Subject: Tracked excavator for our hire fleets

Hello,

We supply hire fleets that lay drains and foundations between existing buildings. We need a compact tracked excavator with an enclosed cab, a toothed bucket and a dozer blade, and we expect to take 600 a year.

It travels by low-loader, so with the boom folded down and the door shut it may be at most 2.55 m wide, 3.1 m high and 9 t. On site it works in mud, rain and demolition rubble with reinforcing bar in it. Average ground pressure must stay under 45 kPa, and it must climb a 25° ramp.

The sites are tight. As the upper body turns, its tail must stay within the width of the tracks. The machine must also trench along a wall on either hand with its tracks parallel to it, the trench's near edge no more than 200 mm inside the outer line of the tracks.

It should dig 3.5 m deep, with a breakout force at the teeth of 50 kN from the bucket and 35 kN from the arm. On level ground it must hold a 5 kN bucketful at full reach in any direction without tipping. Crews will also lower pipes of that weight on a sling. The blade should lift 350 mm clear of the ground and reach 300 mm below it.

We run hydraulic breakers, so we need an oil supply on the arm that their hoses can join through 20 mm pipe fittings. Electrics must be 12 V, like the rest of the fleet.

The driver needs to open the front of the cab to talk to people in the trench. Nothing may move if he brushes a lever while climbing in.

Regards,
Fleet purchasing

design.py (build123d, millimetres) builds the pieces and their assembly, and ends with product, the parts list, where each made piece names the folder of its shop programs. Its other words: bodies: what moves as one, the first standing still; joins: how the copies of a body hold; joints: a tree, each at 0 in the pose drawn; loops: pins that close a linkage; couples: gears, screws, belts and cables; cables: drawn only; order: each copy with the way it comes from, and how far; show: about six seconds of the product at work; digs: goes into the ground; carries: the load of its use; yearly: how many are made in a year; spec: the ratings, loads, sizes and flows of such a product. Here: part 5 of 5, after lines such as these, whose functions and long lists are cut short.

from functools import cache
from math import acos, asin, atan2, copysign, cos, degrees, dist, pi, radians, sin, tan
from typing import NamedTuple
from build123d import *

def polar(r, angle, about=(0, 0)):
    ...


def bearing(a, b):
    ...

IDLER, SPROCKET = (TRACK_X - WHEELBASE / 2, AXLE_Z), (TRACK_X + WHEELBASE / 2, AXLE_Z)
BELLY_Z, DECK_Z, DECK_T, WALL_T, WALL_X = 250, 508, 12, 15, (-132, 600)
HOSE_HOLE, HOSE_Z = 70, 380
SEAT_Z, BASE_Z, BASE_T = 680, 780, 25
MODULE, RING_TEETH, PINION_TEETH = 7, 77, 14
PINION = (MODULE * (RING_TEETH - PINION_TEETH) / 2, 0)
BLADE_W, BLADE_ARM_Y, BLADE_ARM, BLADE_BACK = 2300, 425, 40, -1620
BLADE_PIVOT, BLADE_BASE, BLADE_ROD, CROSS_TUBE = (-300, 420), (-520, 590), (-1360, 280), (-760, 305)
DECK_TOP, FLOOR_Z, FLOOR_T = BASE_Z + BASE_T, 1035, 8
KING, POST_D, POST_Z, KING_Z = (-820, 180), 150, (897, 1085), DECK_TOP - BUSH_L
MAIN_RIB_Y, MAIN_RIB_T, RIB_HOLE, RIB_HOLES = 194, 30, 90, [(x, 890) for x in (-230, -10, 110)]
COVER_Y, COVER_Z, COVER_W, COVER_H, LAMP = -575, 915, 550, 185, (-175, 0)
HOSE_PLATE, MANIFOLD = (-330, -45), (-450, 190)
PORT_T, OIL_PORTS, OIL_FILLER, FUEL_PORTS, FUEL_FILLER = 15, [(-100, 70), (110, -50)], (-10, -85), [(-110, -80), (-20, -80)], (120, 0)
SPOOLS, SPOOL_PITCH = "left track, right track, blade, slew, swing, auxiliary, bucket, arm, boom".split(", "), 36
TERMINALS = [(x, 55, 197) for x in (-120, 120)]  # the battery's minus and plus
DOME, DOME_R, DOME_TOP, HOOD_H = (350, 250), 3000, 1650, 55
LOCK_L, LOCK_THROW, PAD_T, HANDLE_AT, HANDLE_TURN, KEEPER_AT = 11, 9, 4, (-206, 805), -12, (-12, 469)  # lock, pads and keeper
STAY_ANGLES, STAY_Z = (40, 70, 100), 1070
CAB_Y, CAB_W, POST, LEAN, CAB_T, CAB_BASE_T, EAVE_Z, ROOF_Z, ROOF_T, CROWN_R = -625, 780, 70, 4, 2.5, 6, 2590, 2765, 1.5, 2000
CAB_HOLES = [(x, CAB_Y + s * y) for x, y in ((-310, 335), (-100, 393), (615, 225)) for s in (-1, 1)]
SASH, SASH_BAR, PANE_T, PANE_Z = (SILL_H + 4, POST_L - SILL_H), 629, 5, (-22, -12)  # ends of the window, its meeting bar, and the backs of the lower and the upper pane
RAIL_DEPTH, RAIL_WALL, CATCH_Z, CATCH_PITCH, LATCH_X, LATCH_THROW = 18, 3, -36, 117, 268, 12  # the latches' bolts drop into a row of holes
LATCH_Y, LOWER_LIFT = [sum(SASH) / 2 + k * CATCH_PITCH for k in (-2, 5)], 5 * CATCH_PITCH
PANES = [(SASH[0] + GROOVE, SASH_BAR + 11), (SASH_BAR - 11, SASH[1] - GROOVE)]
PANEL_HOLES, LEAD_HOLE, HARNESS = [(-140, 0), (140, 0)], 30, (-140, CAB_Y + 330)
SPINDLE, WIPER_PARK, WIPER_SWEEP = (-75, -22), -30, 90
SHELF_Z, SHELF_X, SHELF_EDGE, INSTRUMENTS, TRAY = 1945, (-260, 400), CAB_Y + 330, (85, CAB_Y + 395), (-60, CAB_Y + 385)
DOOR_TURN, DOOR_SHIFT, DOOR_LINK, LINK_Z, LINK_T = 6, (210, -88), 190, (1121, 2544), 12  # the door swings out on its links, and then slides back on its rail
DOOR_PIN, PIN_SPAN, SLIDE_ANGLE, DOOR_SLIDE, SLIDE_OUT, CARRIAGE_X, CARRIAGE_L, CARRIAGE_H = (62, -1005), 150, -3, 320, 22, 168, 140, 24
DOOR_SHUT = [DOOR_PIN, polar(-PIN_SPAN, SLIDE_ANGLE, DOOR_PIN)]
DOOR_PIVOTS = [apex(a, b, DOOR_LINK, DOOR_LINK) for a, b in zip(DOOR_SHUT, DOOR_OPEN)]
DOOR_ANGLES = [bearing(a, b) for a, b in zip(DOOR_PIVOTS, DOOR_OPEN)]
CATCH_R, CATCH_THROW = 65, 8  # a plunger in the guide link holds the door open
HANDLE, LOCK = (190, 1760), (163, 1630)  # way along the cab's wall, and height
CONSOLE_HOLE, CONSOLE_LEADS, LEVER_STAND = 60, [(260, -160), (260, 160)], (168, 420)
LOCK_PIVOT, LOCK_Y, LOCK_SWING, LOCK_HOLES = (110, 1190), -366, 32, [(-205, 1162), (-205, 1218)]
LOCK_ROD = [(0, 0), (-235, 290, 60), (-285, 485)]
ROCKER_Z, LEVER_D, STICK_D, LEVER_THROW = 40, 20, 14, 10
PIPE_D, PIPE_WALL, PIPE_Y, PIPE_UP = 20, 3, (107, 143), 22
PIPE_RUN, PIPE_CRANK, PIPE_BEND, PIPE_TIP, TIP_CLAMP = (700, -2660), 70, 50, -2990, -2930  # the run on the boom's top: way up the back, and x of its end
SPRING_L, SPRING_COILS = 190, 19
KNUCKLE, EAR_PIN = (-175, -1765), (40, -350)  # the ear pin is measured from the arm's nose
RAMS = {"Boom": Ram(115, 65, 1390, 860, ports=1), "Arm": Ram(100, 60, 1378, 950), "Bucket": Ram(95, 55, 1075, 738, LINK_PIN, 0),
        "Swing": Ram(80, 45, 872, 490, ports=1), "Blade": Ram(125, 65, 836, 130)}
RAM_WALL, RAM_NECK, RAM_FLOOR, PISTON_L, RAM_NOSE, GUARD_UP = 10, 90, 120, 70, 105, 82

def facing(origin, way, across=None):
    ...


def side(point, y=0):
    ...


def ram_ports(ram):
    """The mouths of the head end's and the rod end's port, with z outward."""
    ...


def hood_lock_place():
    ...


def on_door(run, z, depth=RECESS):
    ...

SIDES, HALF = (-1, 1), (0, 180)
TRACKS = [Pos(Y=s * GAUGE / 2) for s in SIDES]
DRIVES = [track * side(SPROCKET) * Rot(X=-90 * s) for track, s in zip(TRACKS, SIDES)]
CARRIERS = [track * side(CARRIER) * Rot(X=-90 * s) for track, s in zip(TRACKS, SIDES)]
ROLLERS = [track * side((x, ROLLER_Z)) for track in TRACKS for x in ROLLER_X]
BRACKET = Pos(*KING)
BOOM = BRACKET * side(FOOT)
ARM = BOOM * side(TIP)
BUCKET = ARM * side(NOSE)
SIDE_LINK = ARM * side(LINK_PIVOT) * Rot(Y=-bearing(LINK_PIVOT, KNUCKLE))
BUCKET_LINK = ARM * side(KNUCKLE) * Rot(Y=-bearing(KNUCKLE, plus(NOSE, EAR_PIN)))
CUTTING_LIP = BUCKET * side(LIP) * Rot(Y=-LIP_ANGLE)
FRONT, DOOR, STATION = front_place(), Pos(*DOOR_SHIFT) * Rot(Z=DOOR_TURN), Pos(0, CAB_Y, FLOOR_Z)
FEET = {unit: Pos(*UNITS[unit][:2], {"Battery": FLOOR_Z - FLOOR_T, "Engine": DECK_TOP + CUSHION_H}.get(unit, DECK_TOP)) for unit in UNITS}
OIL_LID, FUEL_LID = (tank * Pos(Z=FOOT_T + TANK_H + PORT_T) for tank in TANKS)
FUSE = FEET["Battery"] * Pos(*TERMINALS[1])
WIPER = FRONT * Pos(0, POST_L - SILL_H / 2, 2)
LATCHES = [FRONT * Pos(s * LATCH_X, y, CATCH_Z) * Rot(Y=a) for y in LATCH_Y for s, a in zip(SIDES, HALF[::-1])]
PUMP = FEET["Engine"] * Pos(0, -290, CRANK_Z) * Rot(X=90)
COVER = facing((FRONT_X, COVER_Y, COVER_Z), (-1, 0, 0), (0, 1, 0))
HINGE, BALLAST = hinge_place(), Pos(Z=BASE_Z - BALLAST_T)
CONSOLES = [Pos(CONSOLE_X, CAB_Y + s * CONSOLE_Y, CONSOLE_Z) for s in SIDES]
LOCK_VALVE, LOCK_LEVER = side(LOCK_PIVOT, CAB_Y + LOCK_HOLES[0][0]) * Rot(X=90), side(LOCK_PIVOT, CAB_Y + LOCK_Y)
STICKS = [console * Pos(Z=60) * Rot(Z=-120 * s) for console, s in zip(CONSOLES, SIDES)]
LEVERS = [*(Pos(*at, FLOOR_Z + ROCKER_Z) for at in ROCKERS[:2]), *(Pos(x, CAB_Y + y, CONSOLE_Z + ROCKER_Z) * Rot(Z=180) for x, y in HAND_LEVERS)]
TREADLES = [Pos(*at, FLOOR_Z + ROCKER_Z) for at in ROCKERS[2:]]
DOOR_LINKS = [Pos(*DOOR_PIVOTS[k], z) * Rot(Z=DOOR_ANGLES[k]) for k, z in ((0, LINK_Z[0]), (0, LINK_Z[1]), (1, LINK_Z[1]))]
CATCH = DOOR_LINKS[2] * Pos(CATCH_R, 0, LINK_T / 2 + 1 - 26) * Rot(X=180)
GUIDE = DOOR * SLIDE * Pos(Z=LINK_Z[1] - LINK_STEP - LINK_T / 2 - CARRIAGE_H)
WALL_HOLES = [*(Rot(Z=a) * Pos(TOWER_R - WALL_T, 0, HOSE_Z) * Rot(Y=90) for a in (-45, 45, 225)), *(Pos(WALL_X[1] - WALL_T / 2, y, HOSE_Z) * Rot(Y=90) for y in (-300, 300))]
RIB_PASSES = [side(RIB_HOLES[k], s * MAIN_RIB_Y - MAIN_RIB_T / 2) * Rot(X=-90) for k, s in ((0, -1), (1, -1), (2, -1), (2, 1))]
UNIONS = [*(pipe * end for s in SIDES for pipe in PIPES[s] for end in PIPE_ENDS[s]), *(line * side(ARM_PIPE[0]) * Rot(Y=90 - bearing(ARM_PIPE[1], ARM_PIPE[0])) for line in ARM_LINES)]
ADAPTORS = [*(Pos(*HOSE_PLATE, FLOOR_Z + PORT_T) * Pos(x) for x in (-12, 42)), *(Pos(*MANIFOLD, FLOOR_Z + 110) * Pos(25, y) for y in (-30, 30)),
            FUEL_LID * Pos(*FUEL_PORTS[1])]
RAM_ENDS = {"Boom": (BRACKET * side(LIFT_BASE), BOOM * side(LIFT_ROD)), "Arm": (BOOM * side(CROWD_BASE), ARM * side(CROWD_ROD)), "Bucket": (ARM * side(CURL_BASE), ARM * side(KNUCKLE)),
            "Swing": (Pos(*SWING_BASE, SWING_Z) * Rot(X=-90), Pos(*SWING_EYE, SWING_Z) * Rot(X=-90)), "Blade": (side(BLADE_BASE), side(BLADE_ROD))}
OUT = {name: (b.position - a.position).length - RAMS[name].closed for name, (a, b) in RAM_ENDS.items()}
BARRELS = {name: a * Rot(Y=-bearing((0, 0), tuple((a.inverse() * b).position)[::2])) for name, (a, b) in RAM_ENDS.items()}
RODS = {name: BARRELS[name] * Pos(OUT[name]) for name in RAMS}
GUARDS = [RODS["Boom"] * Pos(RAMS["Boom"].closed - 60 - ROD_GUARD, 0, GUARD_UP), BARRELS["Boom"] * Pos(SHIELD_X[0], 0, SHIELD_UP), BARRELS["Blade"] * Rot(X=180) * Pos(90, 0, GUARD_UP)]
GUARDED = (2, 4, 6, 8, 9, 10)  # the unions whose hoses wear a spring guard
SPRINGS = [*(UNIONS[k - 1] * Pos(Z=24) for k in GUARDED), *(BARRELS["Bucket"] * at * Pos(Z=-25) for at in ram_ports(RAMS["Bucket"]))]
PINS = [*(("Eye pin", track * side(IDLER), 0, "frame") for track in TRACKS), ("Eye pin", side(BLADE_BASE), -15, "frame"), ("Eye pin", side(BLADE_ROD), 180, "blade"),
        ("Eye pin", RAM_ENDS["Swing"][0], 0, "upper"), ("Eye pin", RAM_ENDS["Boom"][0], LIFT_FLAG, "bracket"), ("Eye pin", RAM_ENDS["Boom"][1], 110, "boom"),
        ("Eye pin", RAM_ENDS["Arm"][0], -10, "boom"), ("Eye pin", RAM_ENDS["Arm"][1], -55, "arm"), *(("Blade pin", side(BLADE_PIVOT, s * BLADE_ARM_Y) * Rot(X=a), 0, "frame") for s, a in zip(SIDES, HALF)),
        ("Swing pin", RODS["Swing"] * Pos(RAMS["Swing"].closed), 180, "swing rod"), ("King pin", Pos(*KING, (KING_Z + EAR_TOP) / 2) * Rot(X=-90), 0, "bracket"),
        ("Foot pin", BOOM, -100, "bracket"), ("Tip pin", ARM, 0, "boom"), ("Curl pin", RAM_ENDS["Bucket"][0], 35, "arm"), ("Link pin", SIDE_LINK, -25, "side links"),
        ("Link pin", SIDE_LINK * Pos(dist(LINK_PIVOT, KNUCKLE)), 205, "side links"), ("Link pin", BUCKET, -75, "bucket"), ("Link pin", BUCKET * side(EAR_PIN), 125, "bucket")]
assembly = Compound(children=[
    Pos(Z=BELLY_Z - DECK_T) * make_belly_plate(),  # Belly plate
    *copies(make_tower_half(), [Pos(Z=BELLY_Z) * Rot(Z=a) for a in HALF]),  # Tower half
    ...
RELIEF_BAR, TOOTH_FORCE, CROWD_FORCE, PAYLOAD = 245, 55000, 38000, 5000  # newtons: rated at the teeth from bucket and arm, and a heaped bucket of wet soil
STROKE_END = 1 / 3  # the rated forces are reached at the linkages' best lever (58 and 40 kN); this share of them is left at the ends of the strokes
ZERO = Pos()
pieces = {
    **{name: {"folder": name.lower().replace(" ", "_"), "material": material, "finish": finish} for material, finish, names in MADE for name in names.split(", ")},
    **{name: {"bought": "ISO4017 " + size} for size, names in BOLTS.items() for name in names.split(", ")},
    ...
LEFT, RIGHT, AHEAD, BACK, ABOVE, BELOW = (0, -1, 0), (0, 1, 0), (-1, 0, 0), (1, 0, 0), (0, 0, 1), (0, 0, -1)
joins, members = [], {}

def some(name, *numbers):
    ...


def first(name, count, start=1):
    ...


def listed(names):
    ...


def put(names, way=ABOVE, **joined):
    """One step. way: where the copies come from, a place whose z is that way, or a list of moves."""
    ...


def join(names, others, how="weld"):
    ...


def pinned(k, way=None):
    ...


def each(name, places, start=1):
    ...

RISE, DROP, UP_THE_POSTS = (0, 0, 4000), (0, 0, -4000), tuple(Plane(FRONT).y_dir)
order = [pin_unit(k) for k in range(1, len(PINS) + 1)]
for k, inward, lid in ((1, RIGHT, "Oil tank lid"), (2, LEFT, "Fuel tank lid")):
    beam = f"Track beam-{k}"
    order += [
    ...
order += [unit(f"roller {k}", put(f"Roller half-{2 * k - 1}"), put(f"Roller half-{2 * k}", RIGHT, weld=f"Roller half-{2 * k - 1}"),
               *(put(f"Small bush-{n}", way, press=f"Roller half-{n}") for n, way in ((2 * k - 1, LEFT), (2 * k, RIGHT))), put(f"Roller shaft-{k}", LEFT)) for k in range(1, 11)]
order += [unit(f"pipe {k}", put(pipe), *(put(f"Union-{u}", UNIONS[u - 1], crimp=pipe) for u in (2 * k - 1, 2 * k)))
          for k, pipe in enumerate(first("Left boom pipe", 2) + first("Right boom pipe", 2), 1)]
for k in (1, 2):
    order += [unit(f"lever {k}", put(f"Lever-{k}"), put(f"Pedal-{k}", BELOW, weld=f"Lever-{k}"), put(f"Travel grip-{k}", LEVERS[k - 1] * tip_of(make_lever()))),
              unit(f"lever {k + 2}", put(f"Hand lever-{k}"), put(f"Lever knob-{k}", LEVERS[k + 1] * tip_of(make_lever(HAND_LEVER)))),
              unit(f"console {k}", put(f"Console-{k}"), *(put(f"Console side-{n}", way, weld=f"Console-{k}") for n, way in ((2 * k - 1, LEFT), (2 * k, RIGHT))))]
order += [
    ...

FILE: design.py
    put("Slew motor, Slew pinion"), put(first("Slew motor bolt", 6)),
    put("Swing barrel, Swing rod", AHEAD), *pinned(5), put(first("Engine mount", 4)), put("@power unit"), put("Radiator, Valve bank, Battery"), put("Main fuse"), put("Terminal bolt"),
    put("@oil tank"), put("@fuel tank"), put(first("Foot bolt", 24)),
    put("Ballast", BACK), put(first("Ballast bolt", 2), [(0, 0, -125), (3000, 0, 0)]), put("Counterweight"), put(first("Counterweight bolt", 3), BELOW), put("@lamp", AHEAD), put(first("Cover screw", 4), AHEAD),
    put("Hose plate, Manifold"), put(first("Manifold bolt", 4) + first("Adaptor", 4)), put("Floor"), put("Floor grommet"), put("@bonnet"),
    *each("Bonnet bolt", [Rot(Z=a) * Rot(Y=90) for a in STAY_ANGLES]), put("@station"), put(first("Station bolt", 4)),
    *(put(f"Console grommet-{k}", [(0, 0, 40), (0, y, 0), RISE]) for k, y in ((1, -400), (2, 300))), put("Lock valve, Lock spindle", LEFT), put(first("Lock screw", 2), [(40, 0, 0), (0, -400, 0), RISE]),
    put("Seat"), *(put(some(name, k, k + 2), [(0, 0, z), (0, y, 0), RISE]) for name, z in (("Seat bolt", 200), ("Seat nut", -60)) for k, y in ((1, -142), (2, 142))),
    put("@joystick 1"), put("@joystick 2"), put(first("Joystick screw", 4)), *(put(f"Treadle valve-{k}, Treadle-{k}") for k in (1, 2)),
    *(put(f"Lever valve-{k}, Lever rocker-{k}") for k in (1, 2, 3)), put("Throttle control, Throttle rocker"), put(first("Station screw", 12)),
    *(put(f"@lever {k}") for k in range(1, 5)),

    put("@cab", [(0, 0, 590), (30, 0, 0), RISE]), *(put(f"Cab bolt-{k + 1}", [(0, 0, (220, 810, 1200)[k // 2]), (0, copysign(220, y - CAB_Y) - y + CAB_Y + 1, 0), (-4000, 0, 0)]) for k, (x, y) in enumerate(CAB_HOLES)),
    put("@lock lever", [tuple(side(polar(25, bearing(*LOCK_ROD[:2]))).position), (-35, 0, 0), (0, 150, 0), (-4000, 0, 0)]),
    put("@front window", FRONT), put("Front panel", FRONT), put("Wiper motor, Wiper spindle", FRONT), put(first("Panel screw", 2), FRONT),
    put("Wiper arm", FRONT, clamp="Wiper spindle"),
    put("Boom bracket", AHEAD), *pinned(13), *pinned(12), put("@boom"), *pinned(14), put("@boom cylinder", GUARDS[0]), *pinned(6), *pinned(7),
    put("@arm", AHEAD), *pinned(15), put("Arm barrel, Arm rod"), *pinned(8), *pinned(9), put("@bucket", BELOW), *pinned(19), put("@bucket link", AHEAD), *pinned(20),
    put("Bucket barrel, Bucket rod", AHEAD), *pinned(16), put("Side link", LEFT), put("Side link-2", RIGHT), *pinned(17), *pinned(18),
    put(first("Pin keeper", 4), RIGHT), put(first("Keeper bolt", 8), RIGHT),
    *(put(f"Hose guard-{k}", [tuple(40 * Plane(at).z_dir), (0, copysign(2000, at.position.Y - KING[1]), 0)], press=on)
      for k, at, on in sorted(zip(range(1, 9), SPRINGS, some("Union", *GUARDED) + 2 * ["Bucket barrel"]), key=lambda guard: abs(guard[1].position.Y - KING[1])))]
join("Cab post, Cab post-2, Post liner, Post liner-2", "Cab base")
join("Console side-2, Console side-3", "Seat mount")
join("Roof", "Left cab wall, Right cab wall, Rear cab wall")
join("Hinge strap", "Hood")
join("Hinge foot, Hood keeper", "Bonnet top")
for copy, others in (("Window rail-2", "Window sill, Window sill-2, Post liner"), ("Window rail", "Window sill, Window sill-2, Post liner-2"), ("Window sill", "Cab sill"), ("Window sill-2", "Cab header"),
                     ("Lower pane", "Window latch, Window latch-2"), ("Latch spacer", "Window latch-3"), ("Latch spacer-2", "Window latch-4")):
    join(copy, others, "glue")


# Motion

def of(*names):
    return [copy for name in names for copy in (members[name[1:]] if name[0] == "@" else listed(name))]


def pins_on(body):
    return [copy for k, pin in enumerate(PINS, 1) if pin[3] == body for copy in of(f"@pin {k}", f"Flag bolt-{k}")]


def hinge(name, on, place, axis=RIGHT, moves=None, **more):
    return {"name": name, "type": "hinge", "on": on, "moves": moves or name, "at": list(place.position), "axis": list(axis), **more}


def loop(a, b, place, axis=RIGHT):
    return {"between": [a, b], "at": list(place.position), "axis": list(axis)}


CARRIER_COPIES = of("Door carrier, Carriage") + first("Carriage screw", 4)
bodies = {
    "frame": ["Belly plate-1"],
    **{f"sprocket {k}": of(f"Sprocket-{k}, Travel hub-{k}") + first("Sprocket bolt", 12, 12 * k - 11) for k in (1, 2)},
    **{f"idler {k}": of(f"@idler {k}") for k in (1, 2)},
    **{f"carrier {k}": of(f"Carrier roller-{k}") for k in (1, 2)},
    **{f"roller {k}": of(f"@roller {k}")[:-1] for k in range(1, 11)},
    "blade": of("@blade") + pins_on("blade"),
    "upper": [*of("@upper frame", "@lamp", "@power unit", "@oil tank", "@fuel tank", "@station", "@rail 1", "@rail 2", "@sill 1", "@sill 2", "Lock valve",
                "Outer race, Swivel stem, Slew motor, Radiator, Valve bank, Battery, Counterweight, Ballast",
                  "Main fuse, Terminal bolt, Hose plate, Manifold, Floor, Floor grommet, Seat, Hinge foot, Hood keeper, Throttle control, Front panel, Wiper motor"),
                  *(copy for copy in of("@bonnet", "@cab") if copy not in of("@hood", "@door", "@door arm", "@catch", "Guide link") + first("Door washer", 12) + first("Shoulder screw", 6)),
              *(copy for name, count in (("Outer ring bolt", 30), ("Slew motor bolt", 6), ("Engine mount", 4), ("Foot bolt", 24), ("Counterweight bolt", 3), ("Ballast bolt", 2), ("Cover screw", 4),
                          ("Manifold bolt", 4), ("Adaptor", 4), ("Bonnet bolt", 3),
                                         ("Station bolt", 4), ("Station screw", 12), ("Cab bolt", 6), ("Joystick valve", 2), ("Lever valve", 3), ("Treadle valve", 2),
                                         ("Joystick screw", 4), ("Seat bolt", 4), ("Seat nut", 4), ("Console grommet", 2), ("Panel screw", 2), ("Lock screw", 2))
                                         for copy in first(name, count)), *pins_on("upper")],
    "pinion": of("Slew pinion"),
    "hood": of("Hood, Hinge strap, Hood lock, Lock nut"),
    "hood lock": of("Hood bolt"),
    "wiper": of("Wiper spindle, Wiper arm"),
    "door": [copy for copy in of("@door") if copy not in CARRIER_COPIES + of("Door cam")],
    "door carrier": CARRIER_COPIES,
    "lower window": of("Lower pane, Pane trim") + first("Window latch", 2),
    "upper window": of("Upper pane") + first("Latch spacer", 2) + first("Window latch", 2, 3),
    **{f"latch {k}": of(f"Latch bolt-{k}") for k in range(1, 5)},
    "lock lever": of("@lock lever", "Lock spindle"),
    "door latch": of("Door cam"),
    "door catch": of("Catch pin"),
    "door arm": of("@door arm") + first("Door washer", 4) + first("Door washer", 4, 7) + first("Shoulder screw", 4),
    "door guide": of("Guide link, Catch body, Catch nut") + some("Door washer", 5, 6, 11, 12) + first("Shoulder screw", 2, 5),
    **{f"joystick {k}": of(f"@joystick {k}")[1:] for k in (1, 2)},
    **{f"lever {k}": of(f"@lever {k}", f"Lever rocker-{k}" if k < 4 else "Throttle rocker") for k in range(1, 5)},
    **{f"treadle {k}": of(f"Treadle-{k}") for k in (1, 2)},
    "bracket": of("Boom bracket") + pins_on("bracket"),
    "boom": of("@boom") + pins_on("boom") + first("Hose guard", 4),
    "arm": of("@arm") + pins_on("arm") + first("Hose guard", 2, 5),
    "bucket": of("@bucket") + pins_on("bucket") + first("Pin keeper", 2, 3) + first("Keeper bolt", 4, 5),
    "side links": first("Side link", 2) + pins_on("side links") + first("Pin keeper", 2) + first("Keeper bolt", 4),
    "bucket link": of("@bucket link"),
    **{f"{name.lower()} {part}": of(f"{name} {part}") + pins_on(f"{name.lower()} {part}") for name in RAMS for part in ("barrel", "rod")}}
bodies["boom rod"] += of("Rod guard") + first("Guard bolt", 2)
bodies["boom barrel"] += of("Barrel guard") + first("Guard bolt", 2, 3)
bodies["bucket barrel"] += first("Hose guard", 2, 7)
bodies["blade barrel"] += of("Blade guard") + first("Guard bolt", 4, 5)
RAM_BODIES = {"Blade": ("frame", "blade"), "Swing": ("upper", "bracket"), "Boom": ("bracket", "boom"), "Arm": ("boom", "arm"), "Bucket": ("arm", "side links")}

DOOR_SWING = bearing(DOOR_PIVOTS[0], DOOR_SHUT[0]) - DOOR_ANGLES[0]


# Hoses and leads

def via(body, frame, point=(0, 0, 0), way=ABOVE):
    return [body, list((frame * Pos(*point)).position), list(Plane(frame * facing((0, 0, 0), way)).z_dir)]


def port(name, k, way=BELOW, out=0):
    return via(f"{name.lower()} barrel", BARRELS[name] * ram_ports(RAMS[name])[k], (0, 0, out), way)


def union(body, k, way=ABOVE):
    """The hose's run from a union, through its guard if it has one."""
    return [via(body, UNIONS[k - 1], (0, 0, z), way) for z in (54, 24 + SPRING_L)[:1 + (k in GUARDED)][::way[2]]]


def adaptor(k, way=ABOVE):
    return via("upper", ADAPTORS[k - 1], (0, 0, 110), way)


def arch(a, b, top, r=70):
    """From one adaptor up, across and down to another."""
    start, end = (tuple(ADAPTORS[k - 1].position)[:2] for k in (a, b))
    way = bearing(start, end)
    level = [upper((*polar(run, way, start), top), (*polar(1, way), 0)) for run in (r, dist(start, end) - r)]
    return [adaptor(a), upper((*start, top - r), ABOVE), *level, upper((*end, top - r), BELOW), adaptor(b, BELOW)]


def manifold(y, z, way=AHEAD):
    return via("upper", Pos(*MANIFOLD, FLOOR_Z), (-50, y, z), way)


def upper(point, way):
    return via("upper", ZERO, point, way)


def on_unit(name, point, way):
    return via("upper", FEET[name], point, way)


def valve(spool, x, z=130, way=(0, 0.9, 0.4)):
    return on_unit("Valve bank", (x, SPOOL_PITCH * (SPOOLS.index(spool) - 4), z), way)


def through_rib(k, place, way=RIGHT):
    """One of eight places in a rib's grommet."""
    return [via("upper", RIB_PASSES[k], (*polar(27 * (place < 7), 360 / 7 * place), z), (0, 0, way[1])) for z in (-8, MAIN_RIB_T + 8)[::way[1]]]


def through_wall(k, y):
    return [via("frame", WALL_HOLES[k], (0, y, z)) for z in (-8, WALL_T + 8)]


def swivel(angle, y):
    return via("frame", Rot(Z=angle), (65, y, HOSE_Z), BACK)


def loom(k):
    """One of five leads between the underside of the floor and the gauge cluster."""
    run = ((HARNESS, FLOOR_Z - 25), (HARNESS, FLOOR_Z + 20), ((-235, CAB_Y + 370), 1250), ((-235, CAB_Y + 370), 1750), (TRAY, SHELF_Z - 10))
    return [*(upper((*polar(5.5, 72 * k, at), z), ABOVE) for at, z in run), upper((INSTRUMENTS[0] - 65, INSTRUMENTS[1] + 8 * k - 24, SHELF_Z + 14), BACK)]


def under_floor(at):
    return upper((at.position.X, at.position.Y, FLOOR_Z - 25), BELOW)


def under_seat(k, x):
    return [via("upper", STATION * Pos(*CONSOLE_LEADS[k]), (x, 0, z), BELOW) for z in (60, -25)]


def line(d, *through, finish="black rubber"):
    return {"d": d, "finish": finish, "through": list(through)}


cables = [
    line(30, *arch(1, 3, 1500)), line(30, *arch(2, 4, 1570)),
    *(line(24, *union("boom", 2 * k + 1), via("boom", BOOM, (-375, s * y, 410), BELOW), via("boom", BOOM, (-270, s * y, 305), BACK), via("boom", BOOM, (-50, s * y, 230), (0.8, 0, -0.5)),
           via("bracket", BRACKET, (210, s * (y - 50), 1280 + h), (0.3, -0.5 * s, -0.8)), manifold(s * 50, h, BACK))
      for k, (s, y, h) in enumerate((s, y + PIPE_CRANK, h) for s in SIDES for y, h in zip(PIPE_Y, (90, 55)))),
    *(line(24, manifold(s * 18, 90), via("boom", BOOM, (60, s * 35, 140), (-0.44, 0, 0.9)), via("boom", BOOM, (-700, s * 35, 1640), (-0.44, 0, 0.9)),
           via("boom", BOOM, (-1130, -150, 2170 + 14 * s), (-0.9, -0.2, 0.3)), via("arm barrel", BARRELS["Arm"], (ram_ports(RAMS["Arm"])[k].position.X - 110, -150, -10), BACK),
           port("Arm", k)) for k, s in enumerate(SIDES)),
    # The boom cylinder's hoses lie in a bow beside the bracket, which the swing takes up
    *(line(24, manifold(s * 18, 45), upper((-600, 330, 1100 + 30 * k), RIGHT), upper((-780, 700 + 90 * k, 1100 + 30 * k), AHEAD), via("bracket", BRACKET, (-190, 300, 1090 + 30 * k), (-0.5, -1, 0)),
           *(via("boom barrel", BARRELS["Boom"], (x, 190, -40), BACK) for x in (330, 900) if k), port("Boom", k))
      for k, s in enumerate(SIDES)),
    *(line(25, *union("boom", u), via("arm", ARM, (-185, s * 190, 30), BELOW), via("arm", ARM, (-60, s * 260, -130), (0, 0.3 * s, -1)), port("Bucket", k, out=SPRING_L - 25), port("Bucket", k))
      for k, (s, u) in enumerate(zip(SIDES, (2, 6)))),
    *(line(25, *union("boom", u), via("arm", ARM, (-165, s * 225, 40), BELOW), via("arm", ARM, (50, s * 170, -230), BELOW), *union("arm", k, BELOW)) for s, u, k in zip(SIDES, (4, 8), (9, 10))),
    *(line(20, swivel(225, y), *through_wall(2, y), via("frame", ZERO, (-560 - 60 * k, -230, 490), AHEAD), port("Blade", k)) for k, y in enumerate((14, -14))),
    # Two work lines from each spool
    *(line(20, swivel(45 * s, y), *through_wall(k, y), *through_wall(3 + k, y), via("frame", DRIVES[k], (-60, y, -260))) for k, s in enumerate(SIDES) for y in (-14, 14)),
    *(line(20, valve(spool, 60 * s), *through_rib(1, 2 * k + (s > 0)), upper((26 * k - 26, -40, 845 + 15 * s), RIGHT)) for k, spool in enumerate(SPOOLS[:3]) for s in SIDES),
    *(line(20, valve("slew", 60 * s), *through_rib(2, s % 7), via("upper", Pos(*PINION, DECK_TOP), (30 * s, -82, 170), RIGHT)) for s in SIDES),
    *(line(20, valve("swing", 60 * s), *through_rib(2, 3 + k), *through_rib(3, 3 + k), upper((90 - 190 * k, 330, 850), (-k, 1 - k, 0)), port("Swing", k, LEFT))
      for k, s in enumerate(SIDES)),
    *(line(20, valve("auxiliary", 60 * s), *through_rib(0, 6 + k), via("upper", ADAPTORS[k], (0, 0, -14))) for k, s in enumerate(SIDES)),
    *(line(20, valve(spool, 60 * s), *through_rib(0, 2 * k + (s > 0)), upper((-400, 100, 900 + 12 * s), (-0.7, 0.7, 0)),
           via("upper", Pos(*MANIFOLD, FLOOR_Z), (26 * k - 26, 11 * s - 39, 0))) for k, spool in enumerate(SPOOLS[6:]) for s in SIDES),
    # Tank to pump, two main lines and the pilot line to the valve, and back through cooler and filter
    line(45, via("upper", OIL_LID * Pos(*OIL_PORTS[0]), (0, 0, 60)), upper((110, 710, 1470), (0.6, -0.8, 0)), upper((340, 560, 1440), LEFT), upper((345, 60, 1360), (0, -0.9, -0.4)),
         via("upper", PUMP, (-85, 0, 80), BACK)),
    *(line(d, via("upper", PUMP, (x, -80, 110), BELOW), upper((420, -380 - x, 880), AHEAD), on_unit("Valve bank", (95, y, 30), AHEAD)) for d, x, y in ((24, -28, 144), (24, 0, 108), (14, 28, 72))),
    line(34, on_unit("Valve bank", (95, 0, 30), BACK), upper((445, -300, 900), RIGHT), upper((445, 320, 900), RIGHT), upper((425, 440, 1170), (0, 0.6, 0.8)),
         on_unit("Radiator", (-130, -45, 350), RIGHT)),
    line(34, on_unit("Radiator", (-165, 0, 540), AHEAD), upper((340, 690, 1420), ABOVE), via("upper", OIL_LID * Pos(*OIL_PORTS[1]), (55, 0, 110), AHEAD)),
    # Fuel and coolant
    *(line(12, start, upper((-60, 600 + 20 * k, 1380), (0.9, -0.3, -0.3)), upper((380, 460 + 20 * k, 1200), BACK), on_unit("Engine", (-150, 210 + 20 * k, 370), BACK))
      for k, start in enumerate((via("upper", FUEL_LID * Pos(*FUEL_PORTS[0]), (0, 0, 60), (1, -1, 0.3)), adaptor(5, (1, -1, 0.3))))),
    *(line(38, on_unit("Engine", (105, 150, z), BACK), on_unit("Engine", (190, 270, z), RIGHT), on_unit("Radiator", (150, -45, z), RIGHT)) for z in (60, 570)),
    # A pilot valve's supply, return and signal hoses are drawn as one, and the motors' drain hoses are left off
    *(line(18, via("upper", at, (0, 0, -90), BELOW), via("upper", at, (110, 0, -150), BACK), *under_seat(k, 0), valve(spool, 150, 70, AHEAD)) for k, (at, spool) in enumerate(zip(CONSOLES, ("arm", "boom")))),
    *(line(14, via("upper", at, (0, 0, -ROCKER_Z), BELOW), under_floor(at), upper((-365, at.position.Y, 930), BELOW), valve(spool, -150, 70, BACK))
      for at, spool in zip(LEVERS[:2] + TREADLES, ("left track", "right track", "swing", "auxiliary"))),
    *(line(12, via("upper", LOCK_VALVE, (0, 15 * s, -35), BELOW), upper((60, CAB_Y - 200 + 15 * s, 1100), LEFT), upper((150, CAB_Y - 275, 1110 + 15 * s), BACK), *under_seat(0, 16 * s),
           on_unit("Valve bank", (95, 72 + 36 * k, 100), AHEAD)) for k, s in enumerate(SIDES)),  # pilot oil passes the lock valve before it reaches any lever
    line(14, via("upper", LEVERS[2], (0, 0, -ROCKER_Z), BELOW), via("upper", LEVERS[2], (0, 0, -190), BELOW), *under_seat(1, -17), valve("blade", 150, 70, AHEAD)),
    line(8, via("upper", LEVERS[3], (0, 0, -ROCKER_Z), BELOW), via("upper", LEVERS[3], (0, 0, -190), BELOW), *under_seat(1, 17), upper((380, -400, 960), RIGHT),
         upper((415, -170, 960), RIGHT), upper((415, 30, 1100), RIGHT), on_unit("Engine", (-150, -170, 300), BACK)),
    # Starter cables; the fused supply to the gauge cluster; from its switches to engine, headlamp and wiper
    *(line(12, on_unit("Battery", (x, 55, z), ABOVE), upper((182 + x, 300, 1270), LEFT), upper((330, 180 + x / 6, 1100), (0.5, 0, -0.9)),
           on_unit("Engine", (-230, x / 6 - 70, 200), BACK), finish=colour) for x, z, colour in ((120, 218, "red rubber"), (-120, 197, "black rubber"))),
    *(line(4, start, upper((40 + 8 * k, 210, 1250), LEFT), upper((8 * k - 10, -110, 930), LEFT), *through_rib(1, 6 + k, LEFT), *loom(k), finish=colour)
      for k, (start, colour) in enumerate(((via("upper", FUSE, (-45, 0, 16)), "red rubber"), (on_unit("Battery", TERMINALS[0], ABOVE), "black rubber")))),
    line(8, on_unit("Engine", (-230, -130, 200), AHEAD), upper((110, 110, 1000), AHEAD), upper((30, -110, 940), LEFT), *through_rib(1, 7, LEFT), *loom(2)),
    *(line(4, via("upper", COVER * Pos(*LAMP), (x, 0, -45), BELOW), upper((-250, -440 + x, 1000), (0.7, 0.7, 0)), upper((-175, -335, 980), (0.7, 0.7, 0)), *loom(k)) for k, x in ((3, -20), (4, 20))),
    *(line(4, upper((INSTRUMENTS[0] - 60, INSTRUMENTS[1] + 4 * s, SHELF_Z + 25), ABOVE), upper((0, CAB_Y + 400 + 4 * s, EAVE_Z - 120), ABOVE),
           upper((-170, CAB_Y + 250, EAVE_Z - 60 + 3 * s), LEFT),
           *(via("upper", WIPER, (3 * s, 0, z)) for z in (-77, 0))) for s in SIDES)]

product = {
    "name": "Compact crawler excavator",
    "yearly": 600,
    "pieces": pieces,
    "bodies": bodies,
    "joins": joins,
    "joints": [
        *(hinge(f"sprocket {k}", "frame", DRIVES[k - 1], holds_by=[f"Travel motor-{k}", f"Travel hub-{k}"]) for k in (1, 2)),
        *(hinge(f"idler {k}", "frame", TRACKS[k - 1] * side(IDLER)) for k in (1, 2)),
        *(hinge(f"carrier {k}", "frame", at) for k, at in enumerate(CARRIERS, 1)),
        *(hinge(f"roller {k}", "frame", at) for k, at in enumerate(ROLLERS, 1)),
        hinge("blade", "frame", side(BLADE_PIVOT)),
        hinge("slew", "frame", Pos(Z=BASE_Z), ABOVE, "upper"),
        hinge("pinion", "upper", Pos(*PINION, DECK_TOP), ABOVE, holds_by=["Slew motor-1", "Slew pinion-1"]),
        hinge("swing", "upper", Pos(*KING, FLOOR_Z), ABOVE, "bracket"),
        hinge("boom", "bracket", BOOM), hinge("arm", "boom", ARM), hinge("side links", "arm", SIDE_LINK), hinge("bucket", "arm", BUCKET),
        hinge("bucket link", "side links", BUCKET_LINK),
        *(joint for name, (base, _) in RAM_BODIES.items() for joint in (
            hinge(f"{name.lower()} barrel", base, BARRELS[name], Plane(BARRELS[name]).y_dir),
            hinge(f"{name.lower()} cylinder", f"{name.lower()} barrel", RODS[name] * Pos(RAM_FLOOR + PISTON_L), Plane(BARRELS[name]).x_dir, f"{name.lower()} rod", type="slide",
                  range=[-OUT[name], RAMS[name].stroke - OUT[name]], holds_by=of(f"{name} barrel, {name} rod")))),
        hinge("hood", "upper", HINGE * Pos(Z=HOOD_H + 12), range=[0, 75], after={"hood lock": LOCK_THROW}, holds_by=["Hinge foot-1", "Hinge strap-1"]),
        hinge("hood lock", "hood", hood_lock_place(), Plane(hood_lock_place()).z_dir, type="slide", range=[0, LOCK_THROW], holds_by=of("Hood lock, Hood bolt")),
        hinge("wiper", "upper", WIPER * Pos(*SPINDLE), Plane(WIPER).z_dir, range=[-WIPER_SWEEP, 0], holds_by=of("Wiper motor, Wiper spindle")),
        hinge("door arm", "upper", DOOR_LINKS[1], ABOVE, range=[DOOR_SWING, 0], after={"door catch": CATCH_THROW}, holds_by=of("Catch pin, Upper door rail")),
        hinge("door carrier", "door arm", DOOR_LINKS[1] * Pos(DOOR_LINK), ABOVE), hinge("door guide", "upper", DOOR_LINKS[2], ABOVE),
        hinge("door", "door carrier", GUIDE * Pos(CARRIAGE_X, -SLIDE_OUT, 8), Plane(GUIDE).x_dir, type="slide", range=[0, DOOR_SLIDE], holds_by=of("Slide rail, Carriage")),
        *(hinge(f"latch {k}", "lower window" if k < 3 else "upper window", at, -Plane(at).x_dir, type="slide", range=[0, LATCH_THROW], holds_by=[f"Window latch-{k}", f"Latch bolt-{k}"])
          for k, at in enumerate(LATCHES, 1)),
        *(hinge(name, "upper", FRONT * Pos(0, sum(pane) / 2, z + PANE_T / 2), UP_THE_POSTS, type="slide", range=travel, after={f"latch {n}": LATCH_THROW for n in (k, k + 1)},
                holds_by=[f"Latch bolt-{k}", "Window rail-1"])
          for name, k, pane, z, travel in zip(("lower window", "upper window"), (1, 3), PANES, PANE_Z, ([0, LOWER_LIFT], [PANES[0][0] - PANES[1][0], 0]))),
        hinge("lock lever", "upper", LOCK_LEVER, range=[0, LOCK_SWING], holds_by=of("Lock valve, Lock spindle")),
        hinge("door catch", "door guide", CATCH, BELOW, type="slide", range=[0, CATCH_THROW], holds_by=of("Catch body, Catch pin")),
        hinge("door latch", "door", DOOR * on_door(*LOCK), Plane(DOOR * on_door(*LOCK)).z_dir, range=[0, 90], after={"door catch": CATCH_THROW, "door arm": DOOR_SWING},
              holds_by=of("Door lock, Door cam")),
        *(hinge(f"treadle {k}", "upper", at, range=[-LEVER_THROW, LEVER_THROW], holds_by=[f"Treadle valve-{k}", f"Treadle-{k}"]) for k, at in enumerate(TREADLES, 1)),
        *(hinge(f"joystick {k}", "upper", at, ABOVE, type="ball", range=[-15, 15], holds_by=[f"Joystick valve-{k}", f"Joystick ball-{k}"]) for k, at in enumerate(STICKS, 1)),
        *(hinge(f"lever {k}", "upper", at, range=[-LEVER_THROW, LEVER_THROW],
                holds_by=[f"Lever valve-{k}", f"Lever rocker-{k}"] if k < 4 else ["Throttle control-1", "Throttle rocker-1"]) for k, at in enumerate(LEVERS, 1))],
    "loops": [*(loop(f"{name.lower()} rod", moved, RAM_ENDS[name][1], Plane(BARRELS[name]).y_dir) for name, (_, moved) in RAM_BODIES.items()),
              loop("bucket link", "bucket", BUCKET * side(EAR_PIN)), loop("door guide", "door carrier", DOOR_LINKS[2] * Pos(DOOR_LINK), ABOVE)],
    "couples": [{"follows": "pinion", "drive": "slew", "ratio": -RING_TEETH / PINION_TEETH, "between": ["Slew pinion-1", "Inner race-1"]},
                *({"follows": f"idler {k}", "drive": f"sprocket {k}", "between": [f"Idler-{k}", f"Sprocket-{k}"], "belt": f"Track chain-{k}"} for k in (1, 2))],

    "order": order,
    "cables": cables,
    "digs": of("@bucket", "Cutting edge, Mouldboard, Blade box"),
    "carries": [{"on": ["Seat-1"], "newtons": 1000}],
    "spec": {"size": [None, BLADE_W, None], "grams": 7800000, "volts": 12,
             "flows": [{"of": "hydraulic oil", "bar": RELIEF_BAR, "in": list((UNIONS[0] * Pos(Z=-60)).position), "out": list((UNIONS[1] * Pos(Z=-60)).position), "bore": 12}],
             "loads": [{"on": "Lip-1", "newtons": TOOTH_FORCE, "way": list(-Plane(CUTTING_LIP).x_dir), "at": list(CUTTING_LIP.position)},
                       {"on": "Lip-1", "newtons": CROWD_FORCE, "way": list((CUTTING_LIP.position - ARM.position).cross(Vector(LEFT)).normalized()), "at": list(CUTTING_LIP.position)}],
             "work": [{"drive": f"{name.lower()} cylinder", "by": "fluid", "out": out, "travel": travel, "newtons": force * reach,
                       "rated": RELIEF_BAR / 10 * pi / 4 * RAMS[name].bore ** 2}
                      for name, out, travel, force, reach in (("Bucket", "bucket", 173, STROKE_END * TOOTH_FORCE, 1050), ("Arm", "arm", 120, STROKE_END * CROWD_FORCE, 2700),
                                                              ("Boom", "boom", 120, PAYLOAD, 6000))]},
    "show": [{"move": {"arm cylinder": -500, "bucket cylinder": -600}, "seconds": 1.2}, {"move": {"boom cylinder": -180}, "seconds": 1},
             {"move": {"arm cylinder": 0, "bucket cylinder": 0}, "seconds": 1.4}, {"move": {"boom cylinder": 100, "slew": 60}, "seconds": 1.4},
             {"move": {"bucket cylinder": -600}, "seconds": 1}]}
